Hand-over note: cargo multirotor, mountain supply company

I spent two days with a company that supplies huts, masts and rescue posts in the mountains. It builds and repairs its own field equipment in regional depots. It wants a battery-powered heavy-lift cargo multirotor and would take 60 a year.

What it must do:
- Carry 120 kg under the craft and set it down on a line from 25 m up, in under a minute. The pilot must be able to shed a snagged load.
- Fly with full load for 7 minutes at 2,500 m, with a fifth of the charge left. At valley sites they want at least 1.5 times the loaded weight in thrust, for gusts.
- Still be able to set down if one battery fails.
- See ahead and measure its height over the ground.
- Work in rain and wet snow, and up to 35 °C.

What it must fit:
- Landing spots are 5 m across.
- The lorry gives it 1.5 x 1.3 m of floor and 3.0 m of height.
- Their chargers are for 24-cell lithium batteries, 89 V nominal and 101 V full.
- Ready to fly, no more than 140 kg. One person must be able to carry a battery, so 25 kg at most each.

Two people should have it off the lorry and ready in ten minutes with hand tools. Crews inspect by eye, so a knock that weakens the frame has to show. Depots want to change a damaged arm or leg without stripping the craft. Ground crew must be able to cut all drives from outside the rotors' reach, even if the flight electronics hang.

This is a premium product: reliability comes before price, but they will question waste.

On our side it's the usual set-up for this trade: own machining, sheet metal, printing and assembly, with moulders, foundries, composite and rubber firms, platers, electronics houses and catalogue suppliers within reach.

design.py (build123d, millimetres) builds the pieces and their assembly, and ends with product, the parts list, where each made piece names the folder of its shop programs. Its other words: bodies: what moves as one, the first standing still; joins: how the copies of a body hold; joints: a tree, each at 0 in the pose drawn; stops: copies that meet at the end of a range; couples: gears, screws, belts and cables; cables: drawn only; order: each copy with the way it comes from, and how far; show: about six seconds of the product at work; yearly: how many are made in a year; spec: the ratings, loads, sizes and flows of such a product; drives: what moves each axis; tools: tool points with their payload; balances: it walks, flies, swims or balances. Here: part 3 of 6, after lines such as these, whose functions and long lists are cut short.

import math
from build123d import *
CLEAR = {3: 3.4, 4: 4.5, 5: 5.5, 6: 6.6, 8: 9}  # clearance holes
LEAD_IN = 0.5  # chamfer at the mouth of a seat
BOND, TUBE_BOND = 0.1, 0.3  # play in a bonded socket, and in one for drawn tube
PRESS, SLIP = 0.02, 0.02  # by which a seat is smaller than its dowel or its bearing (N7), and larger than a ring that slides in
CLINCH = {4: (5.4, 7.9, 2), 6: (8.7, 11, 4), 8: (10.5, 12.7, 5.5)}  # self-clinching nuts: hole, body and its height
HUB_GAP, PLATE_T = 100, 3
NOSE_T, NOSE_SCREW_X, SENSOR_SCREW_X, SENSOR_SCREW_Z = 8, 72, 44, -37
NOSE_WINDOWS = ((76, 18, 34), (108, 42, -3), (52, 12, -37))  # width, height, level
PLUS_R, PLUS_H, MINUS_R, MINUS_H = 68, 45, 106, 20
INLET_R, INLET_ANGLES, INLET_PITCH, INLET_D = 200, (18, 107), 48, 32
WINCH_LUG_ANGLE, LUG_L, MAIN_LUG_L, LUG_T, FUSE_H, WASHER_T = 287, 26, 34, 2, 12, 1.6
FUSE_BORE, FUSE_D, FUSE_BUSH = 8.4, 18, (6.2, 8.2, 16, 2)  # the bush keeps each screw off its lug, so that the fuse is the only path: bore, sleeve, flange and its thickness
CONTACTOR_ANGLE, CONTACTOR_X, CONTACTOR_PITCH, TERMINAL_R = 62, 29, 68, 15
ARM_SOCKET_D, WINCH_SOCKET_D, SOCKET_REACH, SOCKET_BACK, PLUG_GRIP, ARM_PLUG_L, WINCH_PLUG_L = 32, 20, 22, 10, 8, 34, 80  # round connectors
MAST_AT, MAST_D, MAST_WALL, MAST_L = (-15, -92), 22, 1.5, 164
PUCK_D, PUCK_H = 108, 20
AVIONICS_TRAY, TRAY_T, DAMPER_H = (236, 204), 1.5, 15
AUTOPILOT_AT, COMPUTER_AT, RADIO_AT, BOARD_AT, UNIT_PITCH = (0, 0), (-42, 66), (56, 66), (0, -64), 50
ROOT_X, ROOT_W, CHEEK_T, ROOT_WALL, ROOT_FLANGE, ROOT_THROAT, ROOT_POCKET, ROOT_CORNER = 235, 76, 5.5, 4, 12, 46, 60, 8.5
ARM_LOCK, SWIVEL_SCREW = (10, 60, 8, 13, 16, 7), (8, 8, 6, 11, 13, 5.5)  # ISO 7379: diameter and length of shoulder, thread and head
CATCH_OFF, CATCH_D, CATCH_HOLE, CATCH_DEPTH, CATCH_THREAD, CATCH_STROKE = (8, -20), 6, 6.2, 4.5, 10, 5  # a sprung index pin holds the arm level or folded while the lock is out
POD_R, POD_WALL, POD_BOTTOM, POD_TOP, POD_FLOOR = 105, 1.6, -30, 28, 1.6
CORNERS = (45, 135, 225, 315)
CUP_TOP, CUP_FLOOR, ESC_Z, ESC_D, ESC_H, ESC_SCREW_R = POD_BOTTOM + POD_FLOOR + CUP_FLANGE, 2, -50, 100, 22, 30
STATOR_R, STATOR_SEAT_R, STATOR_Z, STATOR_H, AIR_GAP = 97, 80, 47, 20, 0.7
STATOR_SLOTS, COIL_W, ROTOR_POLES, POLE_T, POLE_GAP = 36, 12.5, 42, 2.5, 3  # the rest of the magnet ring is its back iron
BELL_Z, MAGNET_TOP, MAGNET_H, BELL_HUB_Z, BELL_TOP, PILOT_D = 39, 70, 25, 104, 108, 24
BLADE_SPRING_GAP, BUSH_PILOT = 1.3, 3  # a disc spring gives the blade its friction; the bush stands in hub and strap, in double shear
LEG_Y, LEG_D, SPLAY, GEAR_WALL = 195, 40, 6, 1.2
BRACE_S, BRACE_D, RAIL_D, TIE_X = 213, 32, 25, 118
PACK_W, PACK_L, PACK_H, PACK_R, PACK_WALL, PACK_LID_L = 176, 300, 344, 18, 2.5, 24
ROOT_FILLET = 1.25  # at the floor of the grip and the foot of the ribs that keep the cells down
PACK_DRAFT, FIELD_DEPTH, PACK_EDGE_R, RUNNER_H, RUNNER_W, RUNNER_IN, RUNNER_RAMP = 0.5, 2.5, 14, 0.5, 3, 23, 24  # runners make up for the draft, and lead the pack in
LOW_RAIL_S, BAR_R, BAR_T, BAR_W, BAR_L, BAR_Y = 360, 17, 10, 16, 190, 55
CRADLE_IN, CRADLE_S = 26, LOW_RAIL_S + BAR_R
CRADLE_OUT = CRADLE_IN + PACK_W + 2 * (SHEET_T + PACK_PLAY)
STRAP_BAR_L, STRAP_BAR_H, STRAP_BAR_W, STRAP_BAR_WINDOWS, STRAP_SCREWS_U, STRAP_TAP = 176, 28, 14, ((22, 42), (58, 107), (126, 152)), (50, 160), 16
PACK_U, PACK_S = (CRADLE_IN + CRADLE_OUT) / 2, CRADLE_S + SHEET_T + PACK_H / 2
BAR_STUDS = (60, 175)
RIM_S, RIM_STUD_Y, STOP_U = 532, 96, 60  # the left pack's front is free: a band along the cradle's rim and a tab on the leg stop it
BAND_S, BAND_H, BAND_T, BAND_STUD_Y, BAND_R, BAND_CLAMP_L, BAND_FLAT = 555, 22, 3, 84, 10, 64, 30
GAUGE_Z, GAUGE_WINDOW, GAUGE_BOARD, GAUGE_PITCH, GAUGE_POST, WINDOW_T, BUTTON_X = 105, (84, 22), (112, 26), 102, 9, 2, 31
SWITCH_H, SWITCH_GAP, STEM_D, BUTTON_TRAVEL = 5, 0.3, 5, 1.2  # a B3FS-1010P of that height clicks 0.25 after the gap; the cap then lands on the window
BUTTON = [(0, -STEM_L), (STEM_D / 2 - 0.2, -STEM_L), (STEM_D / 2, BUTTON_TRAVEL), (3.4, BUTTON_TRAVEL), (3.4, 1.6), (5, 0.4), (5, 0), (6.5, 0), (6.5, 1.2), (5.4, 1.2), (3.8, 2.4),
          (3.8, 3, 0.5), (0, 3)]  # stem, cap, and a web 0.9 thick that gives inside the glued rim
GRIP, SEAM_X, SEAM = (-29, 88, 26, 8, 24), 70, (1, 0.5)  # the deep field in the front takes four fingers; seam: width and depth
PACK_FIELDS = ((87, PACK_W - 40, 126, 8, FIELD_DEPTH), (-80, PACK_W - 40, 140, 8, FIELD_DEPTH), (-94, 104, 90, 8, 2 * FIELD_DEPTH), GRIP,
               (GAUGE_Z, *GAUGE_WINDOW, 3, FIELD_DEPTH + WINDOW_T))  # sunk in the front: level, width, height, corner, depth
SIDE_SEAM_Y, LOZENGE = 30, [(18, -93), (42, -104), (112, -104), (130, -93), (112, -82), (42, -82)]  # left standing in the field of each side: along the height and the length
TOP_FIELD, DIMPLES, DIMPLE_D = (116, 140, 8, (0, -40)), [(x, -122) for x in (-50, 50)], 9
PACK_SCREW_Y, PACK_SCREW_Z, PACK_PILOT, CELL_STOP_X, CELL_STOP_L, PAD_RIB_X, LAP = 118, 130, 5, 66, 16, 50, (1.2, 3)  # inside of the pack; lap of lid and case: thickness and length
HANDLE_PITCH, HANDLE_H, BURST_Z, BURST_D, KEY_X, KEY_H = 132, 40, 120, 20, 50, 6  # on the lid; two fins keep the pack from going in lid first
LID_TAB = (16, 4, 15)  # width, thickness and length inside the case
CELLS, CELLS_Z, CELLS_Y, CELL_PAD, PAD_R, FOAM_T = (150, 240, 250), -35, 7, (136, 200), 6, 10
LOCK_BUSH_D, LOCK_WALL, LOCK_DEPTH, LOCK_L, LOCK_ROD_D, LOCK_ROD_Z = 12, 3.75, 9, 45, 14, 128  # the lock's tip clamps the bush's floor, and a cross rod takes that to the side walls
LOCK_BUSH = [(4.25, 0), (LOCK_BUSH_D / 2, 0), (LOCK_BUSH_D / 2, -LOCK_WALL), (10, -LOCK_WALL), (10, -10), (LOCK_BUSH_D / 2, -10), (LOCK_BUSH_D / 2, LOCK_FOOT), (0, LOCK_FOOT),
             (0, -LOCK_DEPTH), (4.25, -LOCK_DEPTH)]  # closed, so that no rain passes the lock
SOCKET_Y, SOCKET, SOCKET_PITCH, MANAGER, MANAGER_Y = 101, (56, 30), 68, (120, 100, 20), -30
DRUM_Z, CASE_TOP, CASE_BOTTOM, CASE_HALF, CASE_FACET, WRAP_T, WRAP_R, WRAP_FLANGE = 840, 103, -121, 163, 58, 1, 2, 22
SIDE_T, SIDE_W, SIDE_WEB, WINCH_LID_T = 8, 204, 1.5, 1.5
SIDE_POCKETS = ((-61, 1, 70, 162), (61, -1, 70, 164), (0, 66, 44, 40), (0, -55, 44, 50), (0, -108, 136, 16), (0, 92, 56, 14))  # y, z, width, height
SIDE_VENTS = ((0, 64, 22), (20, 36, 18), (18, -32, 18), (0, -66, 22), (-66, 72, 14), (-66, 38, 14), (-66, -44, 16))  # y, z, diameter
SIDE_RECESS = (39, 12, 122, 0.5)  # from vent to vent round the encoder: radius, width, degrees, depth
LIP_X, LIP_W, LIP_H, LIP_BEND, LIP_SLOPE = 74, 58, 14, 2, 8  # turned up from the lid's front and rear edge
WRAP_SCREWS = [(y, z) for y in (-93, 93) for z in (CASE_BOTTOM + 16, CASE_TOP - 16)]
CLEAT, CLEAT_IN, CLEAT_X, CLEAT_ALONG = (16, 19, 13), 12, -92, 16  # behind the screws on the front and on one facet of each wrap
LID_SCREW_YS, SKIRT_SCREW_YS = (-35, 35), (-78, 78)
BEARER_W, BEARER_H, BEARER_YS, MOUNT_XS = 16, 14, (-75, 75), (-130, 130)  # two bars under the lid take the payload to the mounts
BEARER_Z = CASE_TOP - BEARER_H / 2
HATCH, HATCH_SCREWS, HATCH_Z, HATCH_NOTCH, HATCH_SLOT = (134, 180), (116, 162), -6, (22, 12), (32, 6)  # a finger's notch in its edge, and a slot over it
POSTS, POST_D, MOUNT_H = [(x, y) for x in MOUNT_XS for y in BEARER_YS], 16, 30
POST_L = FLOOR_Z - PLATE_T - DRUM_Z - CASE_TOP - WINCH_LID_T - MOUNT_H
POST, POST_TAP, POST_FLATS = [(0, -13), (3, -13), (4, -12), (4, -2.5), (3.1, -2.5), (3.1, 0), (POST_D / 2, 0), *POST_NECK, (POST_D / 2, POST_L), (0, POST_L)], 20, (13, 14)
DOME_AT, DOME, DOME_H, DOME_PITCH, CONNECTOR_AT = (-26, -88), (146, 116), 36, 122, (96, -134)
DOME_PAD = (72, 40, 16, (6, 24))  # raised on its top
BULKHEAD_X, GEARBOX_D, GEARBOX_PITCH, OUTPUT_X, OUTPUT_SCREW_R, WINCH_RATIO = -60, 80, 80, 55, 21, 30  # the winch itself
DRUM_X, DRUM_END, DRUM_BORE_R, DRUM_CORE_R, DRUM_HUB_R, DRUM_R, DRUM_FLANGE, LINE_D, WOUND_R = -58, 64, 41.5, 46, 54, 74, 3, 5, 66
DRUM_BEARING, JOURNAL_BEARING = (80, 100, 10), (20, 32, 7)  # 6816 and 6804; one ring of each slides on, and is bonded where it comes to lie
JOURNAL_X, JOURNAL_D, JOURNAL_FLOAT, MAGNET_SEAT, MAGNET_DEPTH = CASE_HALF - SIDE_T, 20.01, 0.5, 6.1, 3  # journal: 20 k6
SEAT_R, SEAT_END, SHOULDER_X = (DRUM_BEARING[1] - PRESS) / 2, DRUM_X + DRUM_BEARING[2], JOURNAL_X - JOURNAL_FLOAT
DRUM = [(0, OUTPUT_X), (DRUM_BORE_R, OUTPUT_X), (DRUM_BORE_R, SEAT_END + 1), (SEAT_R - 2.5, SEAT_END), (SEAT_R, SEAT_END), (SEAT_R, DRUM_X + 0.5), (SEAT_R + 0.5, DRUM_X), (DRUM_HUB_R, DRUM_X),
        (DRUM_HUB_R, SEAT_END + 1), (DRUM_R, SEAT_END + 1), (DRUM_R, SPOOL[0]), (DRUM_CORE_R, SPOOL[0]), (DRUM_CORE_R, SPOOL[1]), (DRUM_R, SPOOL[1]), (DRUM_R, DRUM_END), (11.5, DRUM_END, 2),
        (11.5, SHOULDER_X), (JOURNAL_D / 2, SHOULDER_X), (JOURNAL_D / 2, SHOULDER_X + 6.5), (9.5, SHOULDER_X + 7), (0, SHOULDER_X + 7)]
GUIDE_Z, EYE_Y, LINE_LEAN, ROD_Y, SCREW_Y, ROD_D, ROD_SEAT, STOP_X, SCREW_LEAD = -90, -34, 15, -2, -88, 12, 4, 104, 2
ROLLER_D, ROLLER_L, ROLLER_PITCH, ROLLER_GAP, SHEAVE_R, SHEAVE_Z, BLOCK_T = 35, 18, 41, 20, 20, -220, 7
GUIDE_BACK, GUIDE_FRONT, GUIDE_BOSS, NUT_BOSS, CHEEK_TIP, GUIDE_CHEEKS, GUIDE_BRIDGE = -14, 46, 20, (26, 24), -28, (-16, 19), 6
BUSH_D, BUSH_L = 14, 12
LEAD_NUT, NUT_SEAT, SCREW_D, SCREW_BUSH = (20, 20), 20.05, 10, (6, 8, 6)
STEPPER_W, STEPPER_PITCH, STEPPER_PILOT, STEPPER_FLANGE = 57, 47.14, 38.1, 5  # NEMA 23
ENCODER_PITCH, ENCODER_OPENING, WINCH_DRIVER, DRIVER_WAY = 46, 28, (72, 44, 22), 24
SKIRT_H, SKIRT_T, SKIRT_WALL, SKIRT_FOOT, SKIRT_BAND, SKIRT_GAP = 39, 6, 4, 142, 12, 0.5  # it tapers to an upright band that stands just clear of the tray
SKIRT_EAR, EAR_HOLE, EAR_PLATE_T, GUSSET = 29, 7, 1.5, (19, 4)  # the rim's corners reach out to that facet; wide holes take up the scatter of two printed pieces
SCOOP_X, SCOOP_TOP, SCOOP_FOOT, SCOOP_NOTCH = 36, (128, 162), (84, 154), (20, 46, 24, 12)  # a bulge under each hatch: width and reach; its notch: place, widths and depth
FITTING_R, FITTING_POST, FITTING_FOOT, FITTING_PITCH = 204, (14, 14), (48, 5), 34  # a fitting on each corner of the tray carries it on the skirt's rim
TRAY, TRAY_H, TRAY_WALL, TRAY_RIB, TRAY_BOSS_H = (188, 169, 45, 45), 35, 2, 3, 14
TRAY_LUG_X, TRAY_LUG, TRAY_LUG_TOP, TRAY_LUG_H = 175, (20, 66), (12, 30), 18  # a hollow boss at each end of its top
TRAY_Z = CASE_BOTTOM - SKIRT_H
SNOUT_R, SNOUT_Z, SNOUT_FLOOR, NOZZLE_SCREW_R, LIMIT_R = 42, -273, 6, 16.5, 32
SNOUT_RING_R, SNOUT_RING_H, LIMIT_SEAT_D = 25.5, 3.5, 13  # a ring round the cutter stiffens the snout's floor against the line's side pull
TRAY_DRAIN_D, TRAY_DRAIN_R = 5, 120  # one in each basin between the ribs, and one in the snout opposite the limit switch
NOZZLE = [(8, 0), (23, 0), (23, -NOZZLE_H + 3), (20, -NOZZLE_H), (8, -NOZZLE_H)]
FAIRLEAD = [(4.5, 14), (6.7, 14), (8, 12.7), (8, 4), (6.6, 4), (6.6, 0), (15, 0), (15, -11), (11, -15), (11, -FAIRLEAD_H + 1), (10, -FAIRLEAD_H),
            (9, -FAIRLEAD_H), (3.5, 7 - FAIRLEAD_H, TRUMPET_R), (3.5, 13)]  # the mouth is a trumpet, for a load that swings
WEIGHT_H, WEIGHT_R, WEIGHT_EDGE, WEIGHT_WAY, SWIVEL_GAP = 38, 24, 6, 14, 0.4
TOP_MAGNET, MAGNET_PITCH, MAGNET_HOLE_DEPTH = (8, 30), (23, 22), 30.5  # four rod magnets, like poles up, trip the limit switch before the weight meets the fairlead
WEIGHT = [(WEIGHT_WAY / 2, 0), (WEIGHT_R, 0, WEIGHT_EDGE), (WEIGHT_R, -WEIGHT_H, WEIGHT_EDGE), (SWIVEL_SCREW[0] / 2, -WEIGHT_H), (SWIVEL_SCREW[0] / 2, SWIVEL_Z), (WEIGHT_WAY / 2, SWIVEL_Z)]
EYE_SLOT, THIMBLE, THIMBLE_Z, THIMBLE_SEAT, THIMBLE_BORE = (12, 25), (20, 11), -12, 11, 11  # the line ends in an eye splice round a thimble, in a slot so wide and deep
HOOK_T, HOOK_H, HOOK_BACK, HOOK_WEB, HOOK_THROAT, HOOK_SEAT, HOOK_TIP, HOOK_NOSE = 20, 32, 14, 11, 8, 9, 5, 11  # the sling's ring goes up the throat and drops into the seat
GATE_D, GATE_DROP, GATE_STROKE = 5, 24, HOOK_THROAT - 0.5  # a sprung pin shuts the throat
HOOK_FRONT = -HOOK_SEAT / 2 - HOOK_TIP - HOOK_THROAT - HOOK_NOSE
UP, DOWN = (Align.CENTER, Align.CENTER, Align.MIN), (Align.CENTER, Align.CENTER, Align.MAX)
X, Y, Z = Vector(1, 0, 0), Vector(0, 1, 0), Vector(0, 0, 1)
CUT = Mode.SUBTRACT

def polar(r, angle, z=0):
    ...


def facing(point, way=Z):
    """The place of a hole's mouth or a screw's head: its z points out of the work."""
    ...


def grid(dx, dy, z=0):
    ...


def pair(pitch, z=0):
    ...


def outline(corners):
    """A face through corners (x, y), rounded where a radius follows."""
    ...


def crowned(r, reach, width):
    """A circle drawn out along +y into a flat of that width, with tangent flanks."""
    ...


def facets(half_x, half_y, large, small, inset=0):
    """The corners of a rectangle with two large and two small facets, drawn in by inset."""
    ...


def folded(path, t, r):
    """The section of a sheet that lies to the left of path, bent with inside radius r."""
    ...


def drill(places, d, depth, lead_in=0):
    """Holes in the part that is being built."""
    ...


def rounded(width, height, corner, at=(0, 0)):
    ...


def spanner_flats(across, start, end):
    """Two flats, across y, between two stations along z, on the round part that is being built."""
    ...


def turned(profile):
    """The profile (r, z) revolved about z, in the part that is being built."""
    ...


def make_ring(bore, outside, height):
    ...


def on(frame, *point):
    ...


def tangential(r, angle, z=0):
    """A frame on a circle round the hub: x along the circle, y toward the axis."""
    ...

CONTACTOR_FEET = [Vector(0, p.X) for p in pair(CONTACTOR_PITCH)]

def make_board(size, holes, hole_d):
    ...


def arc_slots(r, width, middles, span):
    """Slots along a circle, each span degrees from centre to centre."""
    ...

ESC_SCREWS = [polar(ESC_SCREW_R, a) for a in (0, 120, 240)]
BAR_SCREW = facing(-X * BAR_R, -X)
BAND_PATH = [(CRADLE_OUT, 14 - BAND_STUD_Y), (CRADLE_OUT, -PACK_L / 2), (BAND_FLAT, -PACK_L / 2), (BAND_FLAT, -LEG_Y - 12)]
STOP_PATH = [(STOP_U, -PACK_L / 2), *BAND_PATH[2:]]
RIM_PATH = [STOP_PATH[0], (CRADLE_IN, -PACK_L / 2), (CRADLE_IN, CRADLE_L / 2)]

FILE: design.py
def make_strip(path, holes):
    """A bent strip with holes at points of its outer face."""
    with BuildPart() as strip:
        extrude(folded(path, BAND_T, BAND_R), BAND_H / 2, both=True)
        drill([facing(p, X) for p in holes], CLEAR[5], BAND_T)
    return strip.part


def make_band():
    return make_strip(BAND_PATH, [(CRADLE_OUT + BAND_T, -BAND_STUD_Y), (BAND_FLAT + BAND_T, -LEG_Y)])


def make_pack_stop():
    return make_strip(STOP_PATH, [(BAND_FLAT + BAND_T, -LEG_Y)])


def make_rim_band():
    return make_strip(RIM_PATH, [(CRADLE_IN, y) for y in (-RIM_STUD_Y, RIM_STUD_Y)])

def rail_bar(length, height, width):
    """A bar with an eye for the rail, in the part that is being built; it carries a sheet on its face at +z."""
    with BuildSketch(Plane.XZ, mode=Mode.PRIVATE) as side:
        with Locations(Rot(0, 0, 180)):
            Circle(BAR_R)
        with Locations((0, BAR_R)):
            Rectangle(length, height, align=(Align.MIN, Align.MAX))
        fillet(side.vertices().sort_by_distance((BAR_R, BAR_R - height, 0))[0], 10)
    extrude(side.sketch, width / 2, both=True)
    drill([facing(Y * e * width / 2, Y * e) for e in (-1, 1)], RAIL_D + TUBE_BOND, width / 2, LEAD_IN)
    drill([BAR_SCREW], 3, BAR_R - RAIL_D / 2 + 1)


def make_cradle_bar():
    with BuildPart() as bar:
        rail_bar(BAR_L, BAR_T, BAR_W)
        drill([(u, 0, BAR_R) for u in BAR_STUDS], CLEAR[5], BAR_T)
    return bar.part


def make_strap_bar():
    with BuildPart() as bar:
        rail_bar(STRAP_BAR_L, STRAP_BAR_H, STRAP_BAR_W)
        for start, end in STRAP_BAR_WINDOWS:
            extrude(Plane.XZ * rounded(end - start, STRAP_BAR_H - 9, 6, ((start + end) / 2, BAR_R - STRAP_BAR_H / 2)), STRAP_BAR_W, both=True, mode=CUT)
        drill([(u, 0, BAR_R) for u in STRAP_SCREWS_U], 5, STRAP_TAP)
        drill([(PACK_U, 0, BAR_R)], 8, STRAP_TAP)
        drill([facing((PACK_U, 0, BAR_R - STRAP_BAR_H), -Z)], CLEAR[8], STRAP_BAR_H - STRAP_TAP)
    return bar.part


# ======== Packs: the gauge faces -y, the lid +y

PACK_SPLIT = PACK_L / 2 - PACK_LID_L
PACK_FRONT = FIELD_DEPTH + PACK_WALL - PACK_L / 2  # inside of the front wall
PACK_FACE = Plane.XZ.offset(PACK_L / 2)
PACK_MOUTH = Plane.XZ.offset(-PACK_SPLIT)
CELL_FRONT, CELL_BACK, CELL_TOP = CELLS_Y - CELLS[1] / 2, CELLS_Y + CELLS[1] / 2, CELLS_Z + CELLS[2] / 2


def pack_section(inset):
    with BuildSketch(PACK_MOUTH, mode=Mode.PRIVATE) as section:
        RectangleRounded(PACK_W - 2 * inset, PACK_H - 2 * inset, PACK_R - inset)
    return section.sketch


def pack_wall(side, y):
    """A frame on a drafted wall of the case: z out of it, y toward the lid."""
    half = (PACK_H if side.Z else PACK_W) / 2 - RUNNER_H
    return Location(Plane(side * half + Y * PACK_SPLIT, Y.cross(side), side)) * Rot(PACK_DRAFT, 0, 0) * Pos(0, y - PACK_SPLIT)


PACK_SCREWS = [pack_wall(side, PACK_SCREW_Y) * Pos(p) for side in (X, -X) for p in pair(2 * PACK_SCREW_Z)]
SOCKET_AT = pack_wall(Z, SOCKET_Y)
LOCK_ROD_L = PACK_W - 3.5
HANDLE_FEET = [facing((p.X, PACK_L / 2, CELLS_Z), Y) for p in pair(HANDLE_PITCH)]
BURST_AT, LID_PAD = facing((0, PACK_L / 2, BURST_Z), Y), 1


def pack_tub(inset, front, radius):
    with BuildPart(mode=Mode.PRIVATE) as tub:
        extrude(pack_section(RUNNER_H + inset), PACK_SPLIT - front, taper=PACK_DRAFT)
        fillet(tub.faces().sort_by(Axis.Y)[0].edges(), radius)
    return tub.part


def pack_field(z, width, height, corner, depth, wall=0):
    with BuildPart(mode=Mode.PRIVATE) as field:
        with BuildSketch(PACK_FACE):
            with Locations((0, z)):
                RectangleRounded(width + 2 * wall, height + 2 * wall, corner + wall)
        extrude(amount=-depth - wall, taper=2 * PACK_DRAFT * (depth == GRIP[-1]))
        if depth == GRIP[-1]:
            fillet(field.faces().sort_by(Axis.Y)[-1].edges(), ROOT_FILLET + wall)
    return field.part


def cell_stops(floor, height, reach):
    """Two ribs that keep the cells down, in the part that is being built; they stand on a wall at y = floor, with a round at the foot."""
    with BuildSketch(Plane.XZ.offset(-floor), mode=Mode.PRIVATE) as ribs:
        with Locations(*[(p.X, CELL_TOP + 0.3) for p in pair(2 * CELL_STOP_X)]):
            Rectangle(2.2, height, align=(Align.CENTER, Align.MIN))
    extrude(ribs.sketch, floor - reach, taper=PACK_DRAFT)
    fillet(edges(Select.LAST).filter_by(lambda edge: abs(edge.center().Y - floor) < 0.01), ROOT_FILLET)


def pack_room():
    """The wall follows the fields of the front, and is halved at the mouth for the lid's lap."""
    with BuildPart(mode=Mode.PRIVATE) as room:
        add(pack_tub(PACK_WALL, PACK_WALL - PACK_L / 2, PACK_EDGE_R - PACK_WALL))
        extrude(pack_section(RUNNER_H + LAP[0]), LAP[1] + 0.2, taper=PACK_DRAFT)
        add([pack_field(*field, PACK_WALL) for field in PACK_FIELDS], mode=CUT)
    return room.part


def runner(half):
    """The outline of two opposite runners, across and along the pack; the ramps end under the drafted wall."""
    side = [(half, PACK_SPLIT), (half, RUNNER_RAMP - PACK_SPLIT), (half - 4, -PACK_SPLIT - 8)]
    return outline(side[::-1] + [(-x, y) for x, y in side])


def make_pack_case():
    inside = Plane.XZ.offset(-PACK_FRONT)
    with BuildPart() as case:
        add(pack_tub(0, -PACK_L / 2, PACK_EDGE_R))
        for p in pair(PACK_H - 2 * RUNNER_IN):
            extrude(Pos(0, 0, p.X) * runner(PACK_W / 2), RUNNER_W / 2, both=True)
        for p in pair(PACK_W - 2 * RUNNER_IN):
            extrude(Pos(p) * Rot(0, 90, 0) * runner(PACK_H / 2), RUNNER_W / 2, both=True)
        with Locations((0, BAR_Y, PACK_H / 2)):  # land for the lock
            Cylinder(15, PACK_WALL, align=DOWN)
        add(pack_room(), mode=CUT)
        cell_stops(PACK_FRONT, 40, CELL_FRONT + CELL_STOP_L)
        with BuildSketch(inside):  # carry the front pad
            with Locations(*[(p.X, CELLS_Z) for p in pair(2 * CELL_STOP_X - 10)]):
                Rectangle(1.8, CELL_PAD[1] - 20)
        extrude(amount=PACK_FRONT - CELL_FRONT + FOAM_T, taper=PACK_DRAFT)
        with Locations(*[facing((p.X, PACK_FRONT, GAUGE_Z), Y) for p in pair(GAUGE_PITCH)]):
            Cone(3.2, 3, GAUGE_POST, align=UP)
        for field in (*PACK_FIELDS, (GAUGE_Z, GAUGE_WINDOW[0] - 6, GAUGE_WINDOW[1] - 6, 2, 10)):
            add(pack_field(*field), mode=CUT)
        with Locations(*[(p.X, -PACK_L / 2) for p in pair(2 * SEAM_X)]):  # seams beside the front
            Box(SEAM[0], 2 * SEAM[1], PACK_H, mode=CUT)
        for side in (X, -X):
            with BuildSketch(Plane(pack_wall(side, -4))):
                RectangleRounded(PACK_H - 60, PACK_L - 80, 10)
                for e in (-1, 1):
                    add(outline([(e * x, y, 3) for x, y in LOZENGE[::e]]), mode=CUT)
                with Locations((0, SIDE_SEAM_Y)):
                    Rectangle(PACK_H, 2 * SEAM[0], mode=CUT)
            extrude(amount=SEAM[1], both=True, mode=CUT)
        with BuildSketch(Plane(pack_wall(Z, 0))):
            add(rounded(*TOP_FIELD))
            with Locations(*DIMPLES):
                Circle(DIMPLE_D / 2)
        extrude(amount=SEAM[1], both=True, mode=CUT)
        with BuildSketch(Plane(SOCKET_AT)):
            RectangleRounded(SOCKET[0] + 0.6, SOCKET[1] + 0.6, 3)
        extrude(amount=2 * PACK_WALL, both=True, mode=CUT)
        drill([SOCKET_AT * Pos(p) for p in pair(SOCKET_PITCH, 1)], CLEAR[3], 2 * PACK_WALL)
        drill([s * Pos(0, 0, 1) for s in PACK_SCREWS], CLEAR[4], 2 * PACK_WALL)
        drill([(0, BAR_Y, PACK_H / 2)], LOCK_BUSH_D + 3 * BOND, 2 * PACK_WALL)
        drill([facing((PACK_W / 2, BAR_Y, LOCK_ROD_Z), X)], LOCK_ROD_D + 3 * BOND, PACK_W)
        drill([facing((p.X, PACK_FRONT + GAUGE_POST, GAUGE_Z), Y) for p in pair(GAUGE_PITCH)], 2.4, GAUGE_POST)
    return case.part


def lid_shell(inset):
    with BuildPart(mode=Mode.PRIVATE) as shell:
        extrude(pack_section(RUNNER_H + inset), inset - PACK_LID_L, taper=2 * PACK_DRAFT)
        fillet(shell.faces().sort_by(Axis.Y)[-1].edges(), PACK_EDGE_R - inset)
    return shell.part


def pack_lid_blank():
    floor, inside = Plane.XZ.offset(PACK_WALL - PACK_L / 2), PACK_W / 2 - RUNNER_H - PACK_WALL
    width, thickness, length = LID_TAB

    def tabs(plane, x, across, along):
        """Four rectangles, from x outward."""
        with BuildSketch(plane, mode=Mode.PRIVATE) as sketch:
            with Locations(*grid(2 * x + across, 2 * PACK_SCREW_Z)):
                Rectangle(across, along)
        return sketch.sketch

    with BuildPart(mode=Mode.PRIVATE) as lid:
        add(lid_shell(0))
        extrude(pack_section(RUNNER_H + LAP[0] + BOND), LAP[1])
        with BuildSketch(PACK_MOUTH):  # fins
            with Locations(*[(p.X, PACK_H / 2 - RUNNER_H) for p in pair(2 * KEY_X)]):
                Rectangle(PACK_WALL, 2 * KEY_H)
        extrude(amount=PACK_EDGE_R - PACK_LID_L, taper=2 * PACK_DRAFT)
        add(lid_shell(PACK_WALL), mode=CUT)
        extrude(pack_section(RUNNER_H + PACK_WALL), LAP[1], mode=CUT)
        with BuildPart():  # tabs for the screws; a flute behind each keeps the wall thin
            extrude(tabs(floor, inside - thickness - 0.4, thickness + 1.4, width + 0.6), PACK_LID_L - PACK_WALL + LAP[1], taper=PACK_DRAFT)
            extrude(tabs(PACK_MOUTH, inside - thickness - 0.1, thickness, width), length, taper=PACK_DRAFT)
            add(lid_shell(PACK_WALL / 2) + extrude(pack_section(RUNNER_H), PACK_LID_L, mode=Mode.PRIVATE), mode=Mode.INTERSECT)
        extrude(tabs(Plane.XZ.offset(-PACK_L / 2), inside - 0.3, 2 * PACK_WALL, width - 3), PACK_LID_L, taper=PACK_DRAFT, mode=CUT)
        with BuildSketch(floor):  # carry the rear pad
            with Locations(*[(p.X, CELLS_Z) for p in pair(2 * PAD_RIB_X)]):
                Rectangle(1.8, CELL_PAD[1] - 20)
        extrude(amount=PACK_L / 2 - PACK_WALL - CELL_BACK - FOAM_T, taper=PACK_DRAFT)
        cell_stops(PACK_L / 2 - PACK_WALL, 26, CELL_BACK - CELL_STOP_L)
        with Locations(*[at * Pos(0, 0, -PACK_WALL) for at in HANDLE_FEET]):
            Cylinder(10, 2 * LID_PAD)
        drill(HANDLE_FEET, CLEAR[6], PACK_WALL + LID_PAD)
        drill([BURST_AT], BURST_D + 3 * BOND, PACK_WALL)
    return lid.part


def make_pack_lid():
    with BuildPart() as lid:
        add(pack_lid_blank())
        drill([s * Pos(0, 0, -PACK_WALL) for s in PACK_SCREWS], PACK_PILOT, 6)
    return lid.part


def make_lock_rod():
    return make_pin(LOCK_ROD_D, LOCK_ROD_L)


def make_lock_bush():
    with BuildPart() as bush:
        turned(LOCK_BUSH)
        drill([(0, 0, 0)], 2 * LOCK_BUSH[0][0], 1, LEAD_IN)
    return bush.part


def make_cell_pad():
    with BuildPart() as pad:
        with BuildSketch():
            RectangleRounded(*CELL_PAD, PAD_R)
        extrude(amount=FOAM_T)
    return pad.part


def make_gauge_window():
    with BuildPart() as window:
        with BuildSketch():
            RectangleRounded(GAUGE_WINDOW[0] - 0.6, GAUGE_WINDOW[1] - 0.6, 3)
            with Locations((BUTTON_X, 0)):
                Circle(STEM_D / 2 + 0.3, mode=CUT)
        extrude(amount=WINDOW_T)
    return window.part


def make_gauge_button():
    with BuildPart() as button:
        turned(BUTTON)
    return button.part


def make_gauge_board():
    return make_board(GAUGE_BOARD, pair(GAUGE_PITCH), 3.2)


# ======== Winch module: the drum lies along x

CASE_OUT = CASE_HALF + WRAP_T
CASE = (CASE_OUT + 2, CASE_OUT + 2, CASE_FACET + 1, CASE_FACET + 1)
WRAP_PATH = [(-CASE_OUT, CASE_FACET + WRAP_FLANGE - CASE_OUT), (-CASE_OUT, CASE_FACET - CASE_OUT), (CASE_FACET - CASE_OUT, -CASE_OUT)]
WRAP_PATH += [(-x, y) for x, y in WRAP_PATH[::-1]]
SIDE_X = CASE_HALF - SIDE_T / 2
LID_HOLES = [(e * SIDE_X, y) for e in (-1, 1) for y in LID_SCREW_YS]
HANGERS = [(BULKHEAD_X - SIDE_T / 2, y) for y in BEARER_YS]
SKIRT_HOLES = [(e * SIDE_X, y) for e in (-1, 1) for y in SKIRT_SCREW_YS]
HATCH_HOLES = [facing((p.X, -CASE_OUT, HATCH_Z + p.Y), -Y) for p in grid(*HATCH_SCREWS)]
DRIVER_AT = Vector(*DOME_AT) + X * 12
DRIVER_LEAD_AT = Vector(*DOME_AT) + Vector(-20, 38)
DOME_HOLES = [Vector(*DOME_AT) + p for p in pair(DOME_PITCH)]
FITTINGS = [tangential(FITTING_R, a) for a in CORNERS]
FITTING_H = SKIRT_H - SKIRT_T
TRAY_HOLES = [on(at, p) for at in FITTINGS for p in pair(FITTING_PITCH)]
NOZZLE_HOLES = [polar(NOZZLE_SCREW_R, a) for a in (90, 210, 330)]
LEAN = Rot(LINE_LEAN, 0, 0)  # z runs up the line
GUIDE_SEATS = [facing((x, ROD_Y - EYE_Y, 0), X * e) for x, e in ((GUIDE_BACK, -1), (GUIDE_FRONT, 1))]
ROLLERS = [LEAN * Location(Plane(p, X, -Y)) for p in pair(ROLLER_PITCH)]
FACET = Vector(1, -1).normalized()
CLEAT_SEATS = [Location(Plane(p, Z.cross(out), out)) for p, out in ((Vector(CLEAT_X, -CASE_OUT), -Y), (Vector(1, -1) * (CASE_OUT - CASE_FACET / 2) + Z.cross(FACET) * CLEAT_ALONG, FACET))]
TOP_CLEATS = [Pos(0, 0, CASE_TOP - CLEAT_IN) * at * Rot(0, 0, 180) for at in CLEAT_SEATS]
LOW_CLEATS = [Pos(0, 0, CASE_BOTTOM + CLEAT_IN) * at for at in CLEAT_SEATS]
OUTPUT_HOLES = [polar(OUTPUT_SCREW_R, a) for a in range(0, 360, 60)]


def make_winch_lid():
    with BuildPart() as lid:
        with BuildSketch():
            add(outline([(*p, 4) for p in facets(*CASE)]))
            for places, d in ((LID_HOLES + HANGERS, CLEAR[5]), (POSTS, CLEAR[8]), (DOME_HOLES, CLINCH[4][0]), ([DRIVER_AT + p for p in pair(UNIT_PITCH)], CLEAR[4]),
                              ([DRIVER_LEAD_AT], DRIVER_WAY), ([CONNECTOR_AT], WINCH_SOCKET_D)):
                with Locations(*places):
                    Circle(d / 2, mode=CUT)
        extrude(amount=WINCH_LID_T)
        face, half = CASE[1] + LIP_BEND + WINCH_LID_T, LIP_W / 2
        with BuildPart(mode=Mode.PRIVATE) as lip:
            extrude(Plane.YZ * folded([(CASE[1] - 1, 0), (face, 0), (face, LIP_H)], WINCH_LID_T, LIP_BEND), half, both=True)
            side = [(half, 0), (half, LIP_H - LIP_SLOPE), (half - LIP_SLOPE, LIP_H)]
            extrude(Plane.XZ * outline(side + [(-x, z) for x, z in side[::-1]]), face, Y, mode=Mode.INTERSECT)
        add([Rot(0, 0, turn) * Pos(-LIP_X, 0) * lip.part for turn in (0, 180)])
    return lid.part


def make_bearer():
    with BuildPart() as bearer:
        Box(2 * JOURNAL_X, BEARER_W, BEARER_H)
        drill([(x, 0, BEARER_H / 2) for x in MOUNT_XS], 8, BEARER_H)
        drill([(HANGERS[0][0], 0, BEARER_H / 2)], CLEAR[5], BEARER_H)
        drill([facing(X * e * JOURNAL_X, X * e) for e in (-1, 1)], 6, 16)
    return bearer.part


def make_side_plate():
    """Lies in y and z, from its inner face at x = 0 outward."""
    inner, middle = Plane.YZ, (CASE_TOP + CASE_BOTTOM) / 2
    with BuildPart() as plate:
        with BuildSketch(inner):
            with Locations((0, middle)):
                Rectangle(SIDE_W, CASE_TOP - CASE_BOTTOM)
        extrude(amount=SIDE_T)
        with BuildSketch(inner):
            for y, z, width, height in SIDE_POCKETS:
                with Locations((y, z)):
                    RectangleRounded(width, height, 6.5)
        extrude(amount=SIDE_T - SIDE_WEB, mode=CUT)
        r, width, span, depth = SIDE_RECESS
        extrude(inner.offset(SIDE_T) * arc_slots(r, width, [0], span), depth, -X, mode=CUT)
        drill([facing((0, 0, 0), -X)], JOURNAL_BEARING[1] + SLIP, JOURNAL_BEARING[2], LEAD_IN)
        drill([facing((0, ROD_Y, GUIDE_Z), -X)], ROD_D, ROD_SEAT, LEAD_IN)
        drill([facing((0, SCREW_Y, GUIDE_Z), -X)], SCREW_BUSH[1], SCREW_BUSH[2] + 0.5, LEAD_IN)
        drill([facing((SIDE_T, y, z), X) for y, z in ((ROD_Y, GUIDE_Z), *[(y, BEARER_Z) for y in BEARER_YS])], CLEAR[6], SIDE_T)
        for y, z, d in (*SIDE_VENTS, (0, 0, ENCODER_OPENING)):
            drill([facing((SIDE_T, y, z), X)], d, SIDE_T)
        drill([facing((SIDE_T, y, z), X) for y, z in WRAP_SCREWS], 4, SIDE_T)
        drill([facing((SIDE_T, p.X, 0), X) for p in pair(ENCODER_PITCH)], 3, SIDE_T)
        drill([(SIDE_T / 2, y, CASE_TOP) for y in LID_SCREW_YS] + [facing((SIDE_T / 2, y, CASE_BOTTOM), -Z) for y in SKIRT_SCREW_YS], 5, 15)
    return plate.part


def make_bulkhead():
    """Lies in y and z, from the face toward the drum at x = 0 back."""
    top, ear, waist, pad = CASE_TOP - BEARER_H, BEARER_YS[1] + BEARER_W / 2, GEARBOX_PITCH / 2 + 14, STEPPER_W / 2 + 1.5
    with BuildPart() as bulkhead:
        with BuildSketch(Plane.YZ):
            add(outline([(-ear, top), (-ear, top - 19, 8), (-waist, 40, 20), (-waist, -16, 14), (SCREW_Y - pad, GUIDE_Z + pad, 6), (SCREW_Y - pad, GUIDE_Z - pad, 6),
                         (ROD_Y + 10, GUIDE_Z - pad, 10), (waist, -50, 10), (waist, 40, 20), (ear, top - 19, 8), (ear, top)]))
            with Locations((0, 65)):
                RectangleRounded(80, 28, 8, mode=CUT)
            with Locations((EYE_Y, GUIDE_Z)):  # a roller of the guide runs into it
                RectangleRounded(ROLLER_D + 7, ROLLER_D + 5, 7, LINE_LEAN, mode=CUT)
        extrude(amount=-SIDE_T)
        drill([facing((-SIDE_T, 0, 0), -X)], GEARBOX_D + 0.04, SIDE_T, LEAD_IN)
        drill([facing((0, p.X, p.Y), X) for p in grid(GEARBOX_PITCH, GEARBOX_PITCH)], 6, SIDE_T)
        drill([facing((0, SCREW_Y, GUIDE_Z), X)], STEPPER_PILOT + 0.2, SIDE_T)
        drill([facing((0, SCREW_Y + p.X, GUIDE_Z + p.Y), X) for p in grid(STEPPER_PITCH, STEPPER_PITCH)], 5, SIDE_T)
        drill([facing((0, ROD_Y, GUIDE_Z), X)], ROD_D, ROD_SEAT, LEAD_IN)
        drill([facing((0, ROD_Y, GUIDE_Z), X)], CLEAR[6], SIDE_T)
        drill([(-SIDE_T / 2, y, top) for y in BEARER_YS], 5, 13)
    return bulkhead.part


def make_drum():
    """About z."""
    with BuildPart() as drum:
        turned(DRUM)
        drill([p + Z * DRUM_END for p in OUTPUT_HOLES], CLEAR[5], DRUM_END - OUTPUT_X)
        drill([polar(DRUM_CORE_R + 4, 0, DRUM_END)], LINE_D + 1, DRUM_FLANGE)  # the line's knot lies behind it
        drill([(0, 0, SHOULDER_X + JOURNAL_BEARING[2])], MAGNET_SEAT, MAGNET_DEPTH)
    return drum.part


def make_line_guide():
    """Slides along x; the origin is where the line passes between the rollers."""
    rod, screw, near, far = ROD_Y - EYE_Y, SCREW_Y - EYE_Y, *GUIDE_CHEEKS

    def beyond(y, start, end):
        """The room on the far side of a plane along the line, between two stations."""
        with Locations(LEAN * Pos((start + end) / 2, y, 0)):
            Box(end - start, HUB_GAP, HUB_GAP, align=(Align.CENTER, Align.MIN if y > 0 else Align.MAX, Align.CENTER), mode=CUT)

    with BuildPart() as guide:
        with BuildSketch(Plane.YZ.offset(CHEEK_TIP)):
            add(Pos(screw, 0) * Rot(0, 0, -90) * crowned(NUT_BOSS[0] / 2, rod - screw, GUIDE_BOSS))
            with Locations((rod, 0)):
                Circle(GUIDE_BOSS / 2)
        extrude(amount=GUIDE_FRONT - CHEEK_TIP)
        beyond(near, CHEEK_TIP, GUIDE_BACK)
        beyond(far, CHEEK_TIP, GUIDE_BACK)
        beyond(near, GUIDE_BACK + NUT_BOSS[1], GUIDE_FRONT)
        with Locations(LEAN * Pos(GUIDE_FRONT - GUIDE_BRIDGE, 0, 0)):
            Box(HUB_GAP, ROLLER_GAP, HUB_GAP, align=(Align.MAX, Align.CENTER, Align.CENTER), mode=CUT)
        drill(GUIDE_SEATS, BUSH_D, (GUIDE_FRONT - GUIDE_BACK) / 2, LEAD_IN)
        drill([facing((GUIDE_BACK, screw, 0), -X)], SCREW_D + 2, NUT_BOSS[1])
        drill([facing((GUIDE_BACK, screw, 0), -X)], NUT_SEAT, LEAD_NUT[1], LEAD_IN)
        drill([at * Pos(0, 0, -near) for at in ROLLERS], CLEAR[6], -near)
        drill(ROLLERS, 6, far + 3)
    return guide.part


def make_cleat():
    """The screw's axis is z, from the wrap's outer face; its foot is toward -y."""
    with BuildPart(mode=Mode.PRIVATE) as cleat:
        with Locations((0, -CLEAT_IN, -WRAP_T)):
            Box(*CLEAT, align=(Align.CENTER, Align.MIN, Align.MAX))
        drill([(0, 0, 0)], 3.4, CLEAT[2] + WRAP_T)
    return cleat.part


def make_wrap():
    with BuildPart() as wrap:
        extrude(Pos(0, 0, CASE_BOTTOM) * folded(WRAP_PATH, WRAP_T, WRAP_R), CASE_TOP - CASE_BOTTOM)
        with BuildSketch(Plane.XZ.offset(CASE_OUT)):
            with Locations((0, HATCH_Z)):
                RectangleRounded(HATCH[0] - 30, HATCH[1] - 30, 10)
            with Locations((0, (HATCH_Z + HATCH[1] / 2 + CASE_TOP) / 2)):
                SlotOverall(*HATCH_SLOT)
        extrude(amount=-WRAP_T, mode=CUT)
        drill(HATCH_HOLES, CLINCH[4][0], WRAP_T)
        drill(TOP_CLEATS + LOW_CLEATS, CLEAR[4], WRAP_T)
        drill([facing((e * CASE_OUT, y, z), X * e) for e in (-1, 1) for y, z in WRAP_SCREWS[:2]], CLEAR[4], WRAP_T)
    return wrap.part


def make_hatch():
    with BuildPart() as hatch:
        with BuildSketch():
            RectangleRounded(*HATCH, 9)
            with Locations((-HATCH[0] / 2, 0)):
                SlotOverall(*HATCH_NOTCH, 90, mode=CUT)
            with Locations(*grid(*HATCH_SCREWS)):
                Circle(CLEAR[4] / 2, mode=CUT)
        extrude(amount=WRAP_T)
    return hatch.part


def make_dome():
    with BuildPart() as dome:
        for inset, mode in ((0, Mode.ADD), (2.5, CUT)):
            with BuildSketch(Plane.XY):
                SlotOverall(DOME[0] - 2 * inset, DOME[1] - 2 * inset)
            with BuildSketch(Plane.XY.offset(DOME_H - inset)):
                SlotOverall(DOME[0] - 10 - 2 * inset, DOME[1] - 10 - 2 * inset)
            loft(ruled=True, mode=mode)
        extrude(Pos(0, 0, DOME_H) * rounded(*DOME_PAD), 2, Z)
        with Locations(*pair(DOME_PITCH)):
            Cylinder(6, DOME_H - 1, align=UP)
        drill(pair(DOME_PITCH, DOME_H), 8.5, DOME_H - 4)
        drill(pair(DOME_PITCH, DOME_H), CLEAR[4], DOME_H)
    return dome.part


def skirt_body(wall):
    """The taper, its band and the two bulges, drawn in by wall."""
    foot, band_z = (SKIRT_FOOT, SKIRT_FOOT, CASE_FACET - 8, CASE_FACET - 8), SKIRT_BAND - SKIRT_H
    rings = ((CASE, 3 + wall, -SKIRT_T), (foot, wall, band_z), (foot, wall, SKIRT_GAP - SKIRT_H))
    with BuildPart(mode=Mode.PRIVATE) as body:
        loft([Pos(0, 0, z) * outline(facets(*size, inset)) for size, inset, z in rings], ruled=True)
        for turn in (0, 180):
            levels = ((*SCOOP_TOP, -SKIRT_T), (*SCOOP_FOOT, band_z + 3 + wall))
            loft([Rot(0, 0, turn) * Pos(SCOOP_X, wall - reach, z) * outline([(-width / 2 + wall + 10, 0), (width / 2 - wall - 10, 0), (width / 2 - wall, 10), (width / 2 - wall, 40),
                                                                            (wall - width / 2, 40), (wall - width / 2, 10)]) for width, reach, z in levels], ruled=True)
    return body.part


def make_skirt():
    at, wide, narrow, deep = SCOOP_NOTCH
    with BuildPart() as skirt:
        extrude(outline([(*p, 6) for p in facets(*CASE[:2], SKIRT_EAR, SKIRT_EAR)]), -SKIRT_T)
        add(skirt_body(0))
        with BuildSketch(Plane.YZ, mode=Mode.PRIVATE) as gusset:
            Polygon((-6, -SKIRT_T), (44, -SKIRT_T), (44, SKIRT_BAND - SKIRT_H), (34, SKIRT_BAND - SKIRT_H), align=None)
        for place_at in [corner * Pos(p) for corner in FITTINGS for p in pair(2 * GUSSET[0])]:
            extrude(place_at * gusset.sketch, GUSSET[1] / 2, both=True)
        with BuildPart(mode=CUT):  # the hollow leaves a boss round each screw
            add(skirt_body(SKIRT_WALL))
            drill(SKIRT_HOLES, 16, SKIRT_H - 12)
        extrude(outline(facets(*CASE, 14)), -SKIRT_T, mode=CUT)
        for turn in (0, 180):
            add([Pos(0, 0, -CASE_BOTTOM) * Rot(0, 0, turn) * seat * make_cleat() for seat in LOW_CLEATS])
            notch = [(at - wide / 2, 0), (at - narrow / 2, -deep), (at + narrow / 2, -deep), (at + wide / 2, 0)]
            extrude(Rot(0, 0, turn) * (Plane.XZ.offset(CASE[1]) * outline(notch)), 5.5, both=True, mode=CUT)
        drill([(*p, -SKIRT_T) for p in SKIRT_HOLES], 11, SKIRT_H)
        drill(SKIRT_HOLES, CLEAR[5], SKIRT_T)
        drill(FITTINGS, EAR_HOLE, SKIRT_T)
    return skirt.part


def make_corner_fitting():
    """A post on a foot that lies along x."""
    (width, depth), (length, thickness) = FITTING_POST, FITTING_FOOT
    half = [(length / 2, 0), (length / 2, thickness, 1), (width / 2, thickness, 4.2), (width / 2, FITTING_H)]
    with BuildPart() as fitting:
        extrude(Plane.XZ * outline(half + [(-x, *rest) for x, *rest in half[::-1]]), depth / 2, both=True)
        extrude(Plane.XZ * rounded(6.4, 12, 3.1, (0, thickness + 6)), depth, both=True, mode=CUT)
        drill(pair(FITTING_PITCH, thickness), CLEAR[5], thickness)
        drill([(0, 0, FITTING_H)], 5, 13)
    return fitting.part


def make_ear_plate():
    """Lies on a corner of the rim, with y toward the case."""
    inner, outer = (FITTING_R - (2 * half - facet) / math.sqrt(2) for half, facet in ((CASE_OUT + 1, CASE_FACET), (CASE[0] - 0.5, SKIRT_EAR)))
    tip = SKIRT_EAR / math.sqrt(2)
    half = [(tip, outer, 6), (tip + inner - outer, inner, 1.5)]
    with BuildPart() as plate:
        with BuildSketch():
            add(outline(half + [(-x, *rest) for x, *rest in half[::-1]]))
            Circle(CLEAR[5] / 2, mode=CUT)
        extrude(amount=EAR_PLATE_T)
    return plate.part

def make_winch_tray():
    snout = SNOUT_Z - TRAY_Z
    floor = snout + SNOUT_FLOOR
    with BuildPart() as tray:
        extrude(outline([(*p, 8) for p in facets(*TRAY)]), -TRAY_H)
        extrude(Pos(0, 0, -TRAY_WALL) * outline(facets(*TRAY, TRAY_WALL + 0.5)), 2 * TRAY_WALL - TRAY_H, mode=CUT)
        extrude(outline(facets(SKIRT_FOOT, SKIRT_FOOT, CASE_FACET - 8, CASE_FACET - 8, SKIRT_WALL)), -TRAY_WALL, mode=CUT)
        for x in (-TRAY_LUG_X, TRAY_LUG_X):
            for wall, mode in ((0, Mode.ADD), (TRAY_WALL, CUT)):
                loft([Pos(x, 0, z) * rounded(w - 2 * wall, l - 2 * wall, 3) for (w, l), z in ((TRAY_LUG, -wall), (TRAY_LUG_TOP, TRAY_LUG_H - wall))], ruled=True, mode=mode)
        with BuildSketch():  # a boss under each fitting
            with Locations(*FITTINGS):
                SlotCenterToCenter(FITTING_PITCH, FITTING_POST[1])
        extrude(amount=-TRAY_BOSS_H)
        with BuildSketch():  # the ribs and ring that take the line's side pull to them
            for a in CORNERS[:2]:
                Rectangle(2 * FITTING_R + 30, TRAY_RIB, a)
            Circle(2 * SNOUT_R + 1)
            Circle(2 * SNOUT_R - 1.5, mode=CUT)
        extrude(amount=-TRAY_H)
        turned([(0, TRAY_WALL - TRAY_H), (2 * SNOUT_R, TRAY_WALL - TRAY_H), (2 * SNOUT_R, -TRAY_H), (SNOUT_R, -TRAY_H - 40), (SNOUT_R, snout, 3), (0, snout)])
        revolve(Plane.XZ * outline([(0, TRAY_WALL - TRAY_H), (2 * SNOUT_R - 1.5, TRAY_WALL - TRAY_H), (SNOUT_R - 3, -TRAY_H - 39), (SNOUT_R - 3, floor + SNOUT_RING_H), (0, floor + SNOUT_RING_H)]), Axis.Z, mode=CUT)
        with BuildSketch(Plane.XY.offset(floor)):  # the seat inside the ring, open to the limit switch and the drain
            Circle(SNOUT_RING_R)
            for y, width in ((LIMIT_R, LIMIT_SEAT_D), (-LIMIT_R, TRAY_DRAIN_D)):
                SlotCenterPoint((0, y / 2), (0, y), width)
        extrude(amount=SNOUT_RING_H, mode=CUT)
        with Locations(*[(e * 30, -e * TRAY[1], 0) for e in (-1, 1)]):  # seams
            Box(SEAM[0], 2 * SEAM[1], TRAY_H, align=DOWN, mode=CUT)
        drill(TRAY_HOLES, 6, 11)
        drill([polar(TRAY_DRAIN_R, a + 45, TRAY_WALL - TRAY_H) for a in CORNERS], TRAY_DRAIN_D, TRAY_WALL)
        for places, d in (([Vector()], 12), (NOZZLE_HOLES, CLEAR[4]), ([Y * LIMIT_R], 8.2), ([-Y * LIMIT_R], TRAY_DRAIN_D)):
            drill([p + Z * floor for p in places], d, SNOUT_FLOOR)
    return tray.part


def make_nozzle():
    with BuildPart() as nozzle:
        turned(NOZZLE)
        drill(NOZZLE_HOLES, 4, 13)
    return nozzle.part


def make_fairlead():
    with BuildPart() as fairlead:
        turned(FAIRLEAD)
    return fairlead.part


def make_line_weight():
    with BuildPart() as weight:
        turned(WEIGHT)
        Box(EYE_SLOT[0], 2 * WEIGHT_R, EYE_SLOT[1], align=DOWN, mode=CUT)
        drill(grid(*MAGNET_PITCH), TOP_MAGNET[0] + BOND, MAGNET_HOLE_DEPTH)
        drill([facing((WEIGHT_R, 0, THIMBLE_Z), X)], THIMBLE_BORE, WEIGHT_R - THIMBLE_SEAT)
        drill([facing((WEIGHT_R, 0, THIMBLE_Z), X)], CLEAR[6], WEIGHT_R)
        drill([facing((-WEIGHT_R, 0, THIMBLE_Z), -X)], 6, WEIGHT_R)
    return weight.part


GATE_AT = facing((HOOK_FRONT, 0, -GATE_DROP), -X)


def make_cargo_hook():
    """It hangs under its swivel at z = 0."""
    seat, nose = HOOK_SEAT / 2, HOOK_FRONT + HOOK_NOSE
    tip_x, tip_z = -seat - HOOK_TIP, -HOOK_WEB - HOOK_THROAT
    with BuildPart() as hook:
        with BuildSketch(Plane.XZ):
            add(outline([(HOOK_FRONT, 0, 6), (HOOK_FRONT, -HOOK_H, 1), (nose, -HOOK_H, 2), (nose, -HOOK_WEB, 4), (seat, -HOOK_WEB, 4), (seat, tip_z - seat - 1, 4),
                         (-seat, tip_z - seat - 1, 4), (-seat, tip_z, 1), (tip_x, tip_z, 3), (tip_x, -HOOK_H, 3), (HOOK_BACK, -HOOK_H, 12), (HOOK_BACK, 0, 6)]))
        extrude(amount=HOOK_T / 2, both=True)
        drill([(0, 0, 0)], SWIVEL_SCREW[2], HOOK_WEB + 2)
        drill([GATE_AT], CATCH_THREAD, HOOK_NOSE)
    return hook.part


def make_post():
    with BuildPart() as post:
        turned(POST)
        drill([(0, 0, POST_L)], 8, POST_TAP)
        spanner_flats(POST_FLATS[0], 0, POST_FLATS[1])
    return post.part


# ======== Standard parts

CAP_HEADS = {3: (5.5, 2.5), 4: (7, 3), 5: (8.5, 4), 6: (10, 5), 8: (13, 6)}  # ISO 4762: head and key
BUTTON_HEADS = {3: (5.7, 2), 4: (7.6, 2.5), 5: (9.5, 3), 6: (10.5, 4), 8: (14, 5), 10: (17.5, 6)}  # ISO 7380
PAN_HEADS = {2.9: (5.5, 2.4), 3.5: (6.6, 2.9), 4.2: (8, 3.5)}  # ISO 7049
NUTS = {5: (8, 6.2), 8: (13, 9.2), 16: (24, 8), 20: (30, 10), 32: (41, 7)}  # across flats, height
PLUNGER_COLLAR = 4


def make_screw(d, length, head, key):
    with BuildPart() as screw:
        turned([(0, -length), (d / 2 - 0.4, -length), (d / 2, 0.4 - length), (d / 2, 0), *head, (0, head[-1][1])])
        with BuildSketch(Plane.XY.offset(head[-1][1])):
            RegularPolygon(key / 2, 6, major_radius=False)
        extrude(amount=-0.6 * head[-1][1], mode=CUT)
    return screw.part


def make_cap_screw(d, length):
    across, key = CAP_HEADS[d]
    return make_screw(d, length, [(across / 2, 0), (across / 2, 0.9 * d), (across / 2 - 0.1 * d, d)], key)


def make_button_screw(d, length):
    across, key = BUTTON_HEADS[d]
    return make_screw(d, length, [(across / 2, 0), (across / 2, 0.1 * d), (0.43 * across, 0.28 * d), (0.62 * key, 0.55 * d)], key)


def make_tapping_screw(d, length):
    across, high = PAN_HEADS[d]
    return make_screw(d, length, [(across / 2, 0), (across / 2, high / 2), (across / 3, high)], d / 2)


def make_shoulder_screw(d, length, thread_d, thread_l, head_d, head_h):
    """ISO 7379; the shoulder is f9."""
    with BuildPart() as screw:
        add(make_screw(thread_d, length + thread_l, [(head_d / 2, 0), (head_d / 2, head_h - 0.6), (head_d / 2 - 0.6, head_h)], d / 2))
        Cylinder(d / 2 - 0.02, length, align=DOWN)
    return screw.part


def make_nut(d):
    with BuildPart() as nut:
        with BuildSketch():
            RegularPolygon(NUTS[d][0] / 2, 6, major_radius=False)
            Circle(d / 2, mode=CUT)
        extrude(amount=NUTS[d][1])
    return nut.part


def make_round(profile):
    with BuildPart() as part:
        turned(profile)
    return part.part


def make_pin(d, length):
    return make_round([(0, 0), (d / 2, 0), (d / 2, length), (0, length)])


def make_clinch_nut(d):
    hole, body, height = CLINCH[d]
    return make_round([(d / 2, -0.9), (hole / 2, -0.9), (hole / 2, 0), (body / 2, 0), (body / 2, height), (d / 2, height)])


def make_insert(d, length):
    return make_round([(d / 2, 0), (d / 2 + 0.5, 0), (d / 2 + 0.5, -length), (d / 2, -length)])


def make_race(size, outer):
    bore, outside, width = size
    split_d = bore + 0.32 * (outside - bore)
    return make_ring(split_d + 0.4, outside, width) if outer else make_ring(bore, split_d, width)


def make_disc_spring():
    """DIN 2093 C28, as fitted."""
    return make_round([(7.1, 0), (8, 0), (14, BLADE_SPRING_GAP - 0.8), (14, BLADE_SPRING_GAP), (13, BLADE_SPRING_GAP), (7.1, 0.8)])


def make_shaft_nut():
    """KM5."""
    with BuildPart() as nut:
        add(make_ring(25, 38, 7))
        with PolarLocations(19, 4):
            Box(4, 5, 7, align=UP, mode=CUT)
    return nut.part


def make_knurled_screw():
    """DIN 653."""
    return make_round([(0, -LOCK_L), (3.4, -LOCK_L), (4, 0.6 - LOCK_L), (4, 0), (15, 0), (15, 5.4), (14.4, 6), (0, 6)])


def make_spacer_mount(d, height, thread, depth):
    """A rod or insulator that is tapped at both ends."""
    with BuildPart() as mount:
        Cylinder(d / 2, height, align=UP)
        drill([facing((0, 0, height)), facing((0, 0, 0), -Z)], thread, depth)
    return mount.part


def make_plunger_body(pin_d, thread_l):
    """Its collar bears on the work at z = 0."""
    with BuildPart() as body:
        add(Pos(0, 0, -thread_l) * make_ring(pin_d + 0.04, CATCH_THREAD, thread_l))
        with BuildSketch():
            RegularPolygon(6, 6, major_radius=False)
            Circle(pin_d / 2 + 0.02, mode=CUT)
        extrude(amount=PLUNGER_COLLAR)
    return body.part


def make_plunger_pin(d, reach, grip):
    r = d / 2 - 0.02
    return make_round([(0, -reach), (r - 0.6, -reach), (r, 0.6 - reach), (r, PLUNGER_COLLAR), *grip, (0, grip[-1][1])])


def make_catch_pin():
    return make_plunger_pin(CATCH_D, CHEEK_T + CATCH_STROKE - 1, [(4.5, PLUNGER_COLLAR), (4.5, 7), (7, 9), (7, 13, 2)])


def make_gate_pin():
    return make_plunger_pin(GATE_D, HOOK_NOSE + GATE_STROKE, [(3.5, PLUNGER_COLLAR), (3.5, 6), (1.5, 7), (1.5, 24), (2.5, 25), (2.5, 28)])


def make_handle():
    """A bow along x with its feet on z = 0."""
    half = HANDLE_PITCH / 2
    with BuildPart() as handle:
        extrude(Plane.XZ * folded([(half + 7, 0), (half + 7, HANDLE_H), (-half - 7, HANDLE_H), (-half - 7, 0)], 14, 8), 9, both=True)
        drill([facing(p, -Z) for p in pair(HANDLE_PITCH)], 6, 12)
    return handle.part


def make_tray_damper():
    return make_round([(0, -6), (2, -6), (2, 0), (7.5, 0), (7.5, 3), (6, DAMPER_H / 2), (7.5, DAMPER_H - 3), (7.5, DAMPER_H), (2, DAMPER_H), (2, DAMPER_H - 7), (0, DAMPER_H - 7)])


def make_winch_mount():
    return make_round([(0, -16), (4, -16), (4, 0), (24, 0), (24, MOUNT_H - 2), (22, MOUNT_H), (4, MOUNT_H), (4, MOUNT_H - 14), (0, MOUNT_H - 14)])




def make_stator():
    yoke_r, coil_r = STATOR_SEAT_R + 4, STATOR_SEAT_R + 9
    with BuildPart() as stator:
        add(Pos(0, 0, STATOR_Z) * make_ring(2 * STATOR_SEAT_R, 2 * yoke_r, STATOR_H))
        add(Pos(0, 0, STATOR_Z) * make_ring(2 * STATOR_R - 5, 2 * STATOR_R, STATOR_H))
        with Locations((0, 0, STATOR_Z + STATOR_H / 2)):
            with PolarLocations(coil_r, STATOR_SLOTS):
                Box(12, COIL_W, STATOR_H + 12)
    return stator.part


def make_magnet_ring():
    iron_r = STATOR_R + AIR_GAP + POLE_T
    with BuildPart() as ring:
        add(Pos(0, 0, MAGNET_TOP - MAGNET_H) * make_ring(2 * (STATOR_R + AIR_GAP), 2 * (POD_R - POD_WALL) - 0.1, MAGNET_H))
        with Locations((0, 0, MAGNET_TOP)):
            with PolarLocations(iron_r - 3, ROTOR_POLES):
                Box(6, POLE_GAP, MAGNET_H, align=DOWN, mode=CUT)
    return ring.part


def make_motor_controller():
    with BuildPart() as esc:
        add(make_ring(20, ESC_D, ESC_H))
        drill([facing(p, -Z) for p in ESC_SCREWS], 4, 8)
    return esc.part


def make_beacon():
    return make_round([(0, 10), (6, 10), (6, 0), (11, 0), (11, -16, 6), (0, -16)])


def make_unit(size, pitch, thread, fins=0):
    """A potted or cased unit that stands on z = 0, with two tapped holes beneath and a plug at each end."""
    with BuildPart() as unit:
        with BuildSketch():
            RectangleRounded(*size[:2], 4)
        extrude(amount=size[2])
        if fins:
            with Locations((0, 0, size[2])):
                with GridLocations(1, size[1] / (fins + 1), 1, fins):
                    Box(size[0] - 24, 2.5, 4, align=DOWN, mode=CUT)
        with Locations(*pair(size[0], size[2] / 2)):
            Box(6, size[1] / 2, size[2] / 2)
        drill([facing(p, -Z) for p in pair(pitch)], thread, 8)
    return unit.part


def make_inlet():
    """Terminals toward +y, the pack leads come up into the socket beneath."""
    with BuildPart() as inlet:
        with BuildSketch():
            RectangleRounded(INLET_PITCH + 12, 44, 5)
        extrude(amount=16)
        Box(34, 44, 76, align=UP)
        Cylinder(INLET_D / 2, 18, align=DOWN)
        drill([facing(p, -Z) for p in pair(INLET_PITCH)], 4, 8)
    return inlet.part


def make_contactor():
    with BuildPart() as contactor:
        Cylinder(28, PLUS_H - 5, align=UP)
        with BuildSketch():
            SlotCenterToCenter(CONTACTOR_PITCH, 16, 90)
        extrude(amount=12)
        with Locations((0, -TERMINAL_R, 0)):
            Cylinder(9, PLUS_H, align=UP)
        with Locations((0, TERMINAL_R, 0)):
            Cylinder(12, PLUS_H + 28, align=UP)
        drill([(0, -TERMINAL_R, PLUS_H)], 8, 14)
        drill([facing(p, -Z) for p in CONTACTOR_FEET], 5, 10)
    return contactor.part


def make_lug(width, barrel, length, screw):
    """A tubular crimp lug, along +x from its eye."""
    with BuildPart() as lug:
        with BuildSketch():
            SlotCenterPoint((width / 4, 0), (0, 0), width)
            Circle(screw / 2 + 0.2, mode=CUT)
        extrude(amount=LUG_T)
        with Locations(facing((length, 0, barrel / 2), X)):
            Cylinder(barrel / 2, length - width * 0.75, align=DOWN)
    return lug.part


def make_fuse_bush():
    """Its flange lies on the lug at z = 0, and its sleeve reaches down through lug and fuse."""
    bore, sleeve, flange, thickness = FUSE_BUSH
    end = 1 - LUG_T - FUSE_H
    return make_round([(bore / 2, end), (sleeve / 2, end), (sleeve / 2, 0), (flange / 2, 0), (flange / 2, thickness), (bore / 2, thickness)])


def make_nose_sensor():
    """Camera and radar; looks along +z."""
    with BuildPart() as sensor:
        with BuildSketch():
            with Locations((0, -12)):
                RectangleRounded(120, 64, 6)
        extrude(amount=-30)
        with Locations((-24, NOSE_WINDOWS[1][2], 0)):
            Box(48, 36, 5, align=UP)
        with Locations((28, NOSE_WINDOWS[1][2], 0)):
            Cylinder(16, 7, align=UP)
        drill([(28, NOSE_WINDOWS[1][2], 7)], 22, 2)
        drill([(x, SENSOR_SCREW_Z, 0) for x in (-SENSOR_SCREW_X, SENSOR_SCREW_X)], 4, 10)
    return sensor.part


def make_antenna():
    """Its socket takes the mast at z = 0."""
    r = MAST_D / 2 + 0.05
    return make_round([(0, 0), (r, 0), (r, -12), (r + 2.5, -12), (r + 2.5, 0), (30, 2), (PUCK_D / 2, 8, 3), (PUCK_D / 2, PUCK_H + 2, 6), (7, PUCK_H + 4), (6, PUCK_H + 3),
                       (0, PUCK_H + 3)])


def make_stop_button():
    return make_round([(0, -26), (6.5, -26), (6.5, -12), (8, -12), (8, 0), (11, 0), (11, 4), (6, 4), (6, 7), (14, 7), (14, 13, 4), (0, 14)])
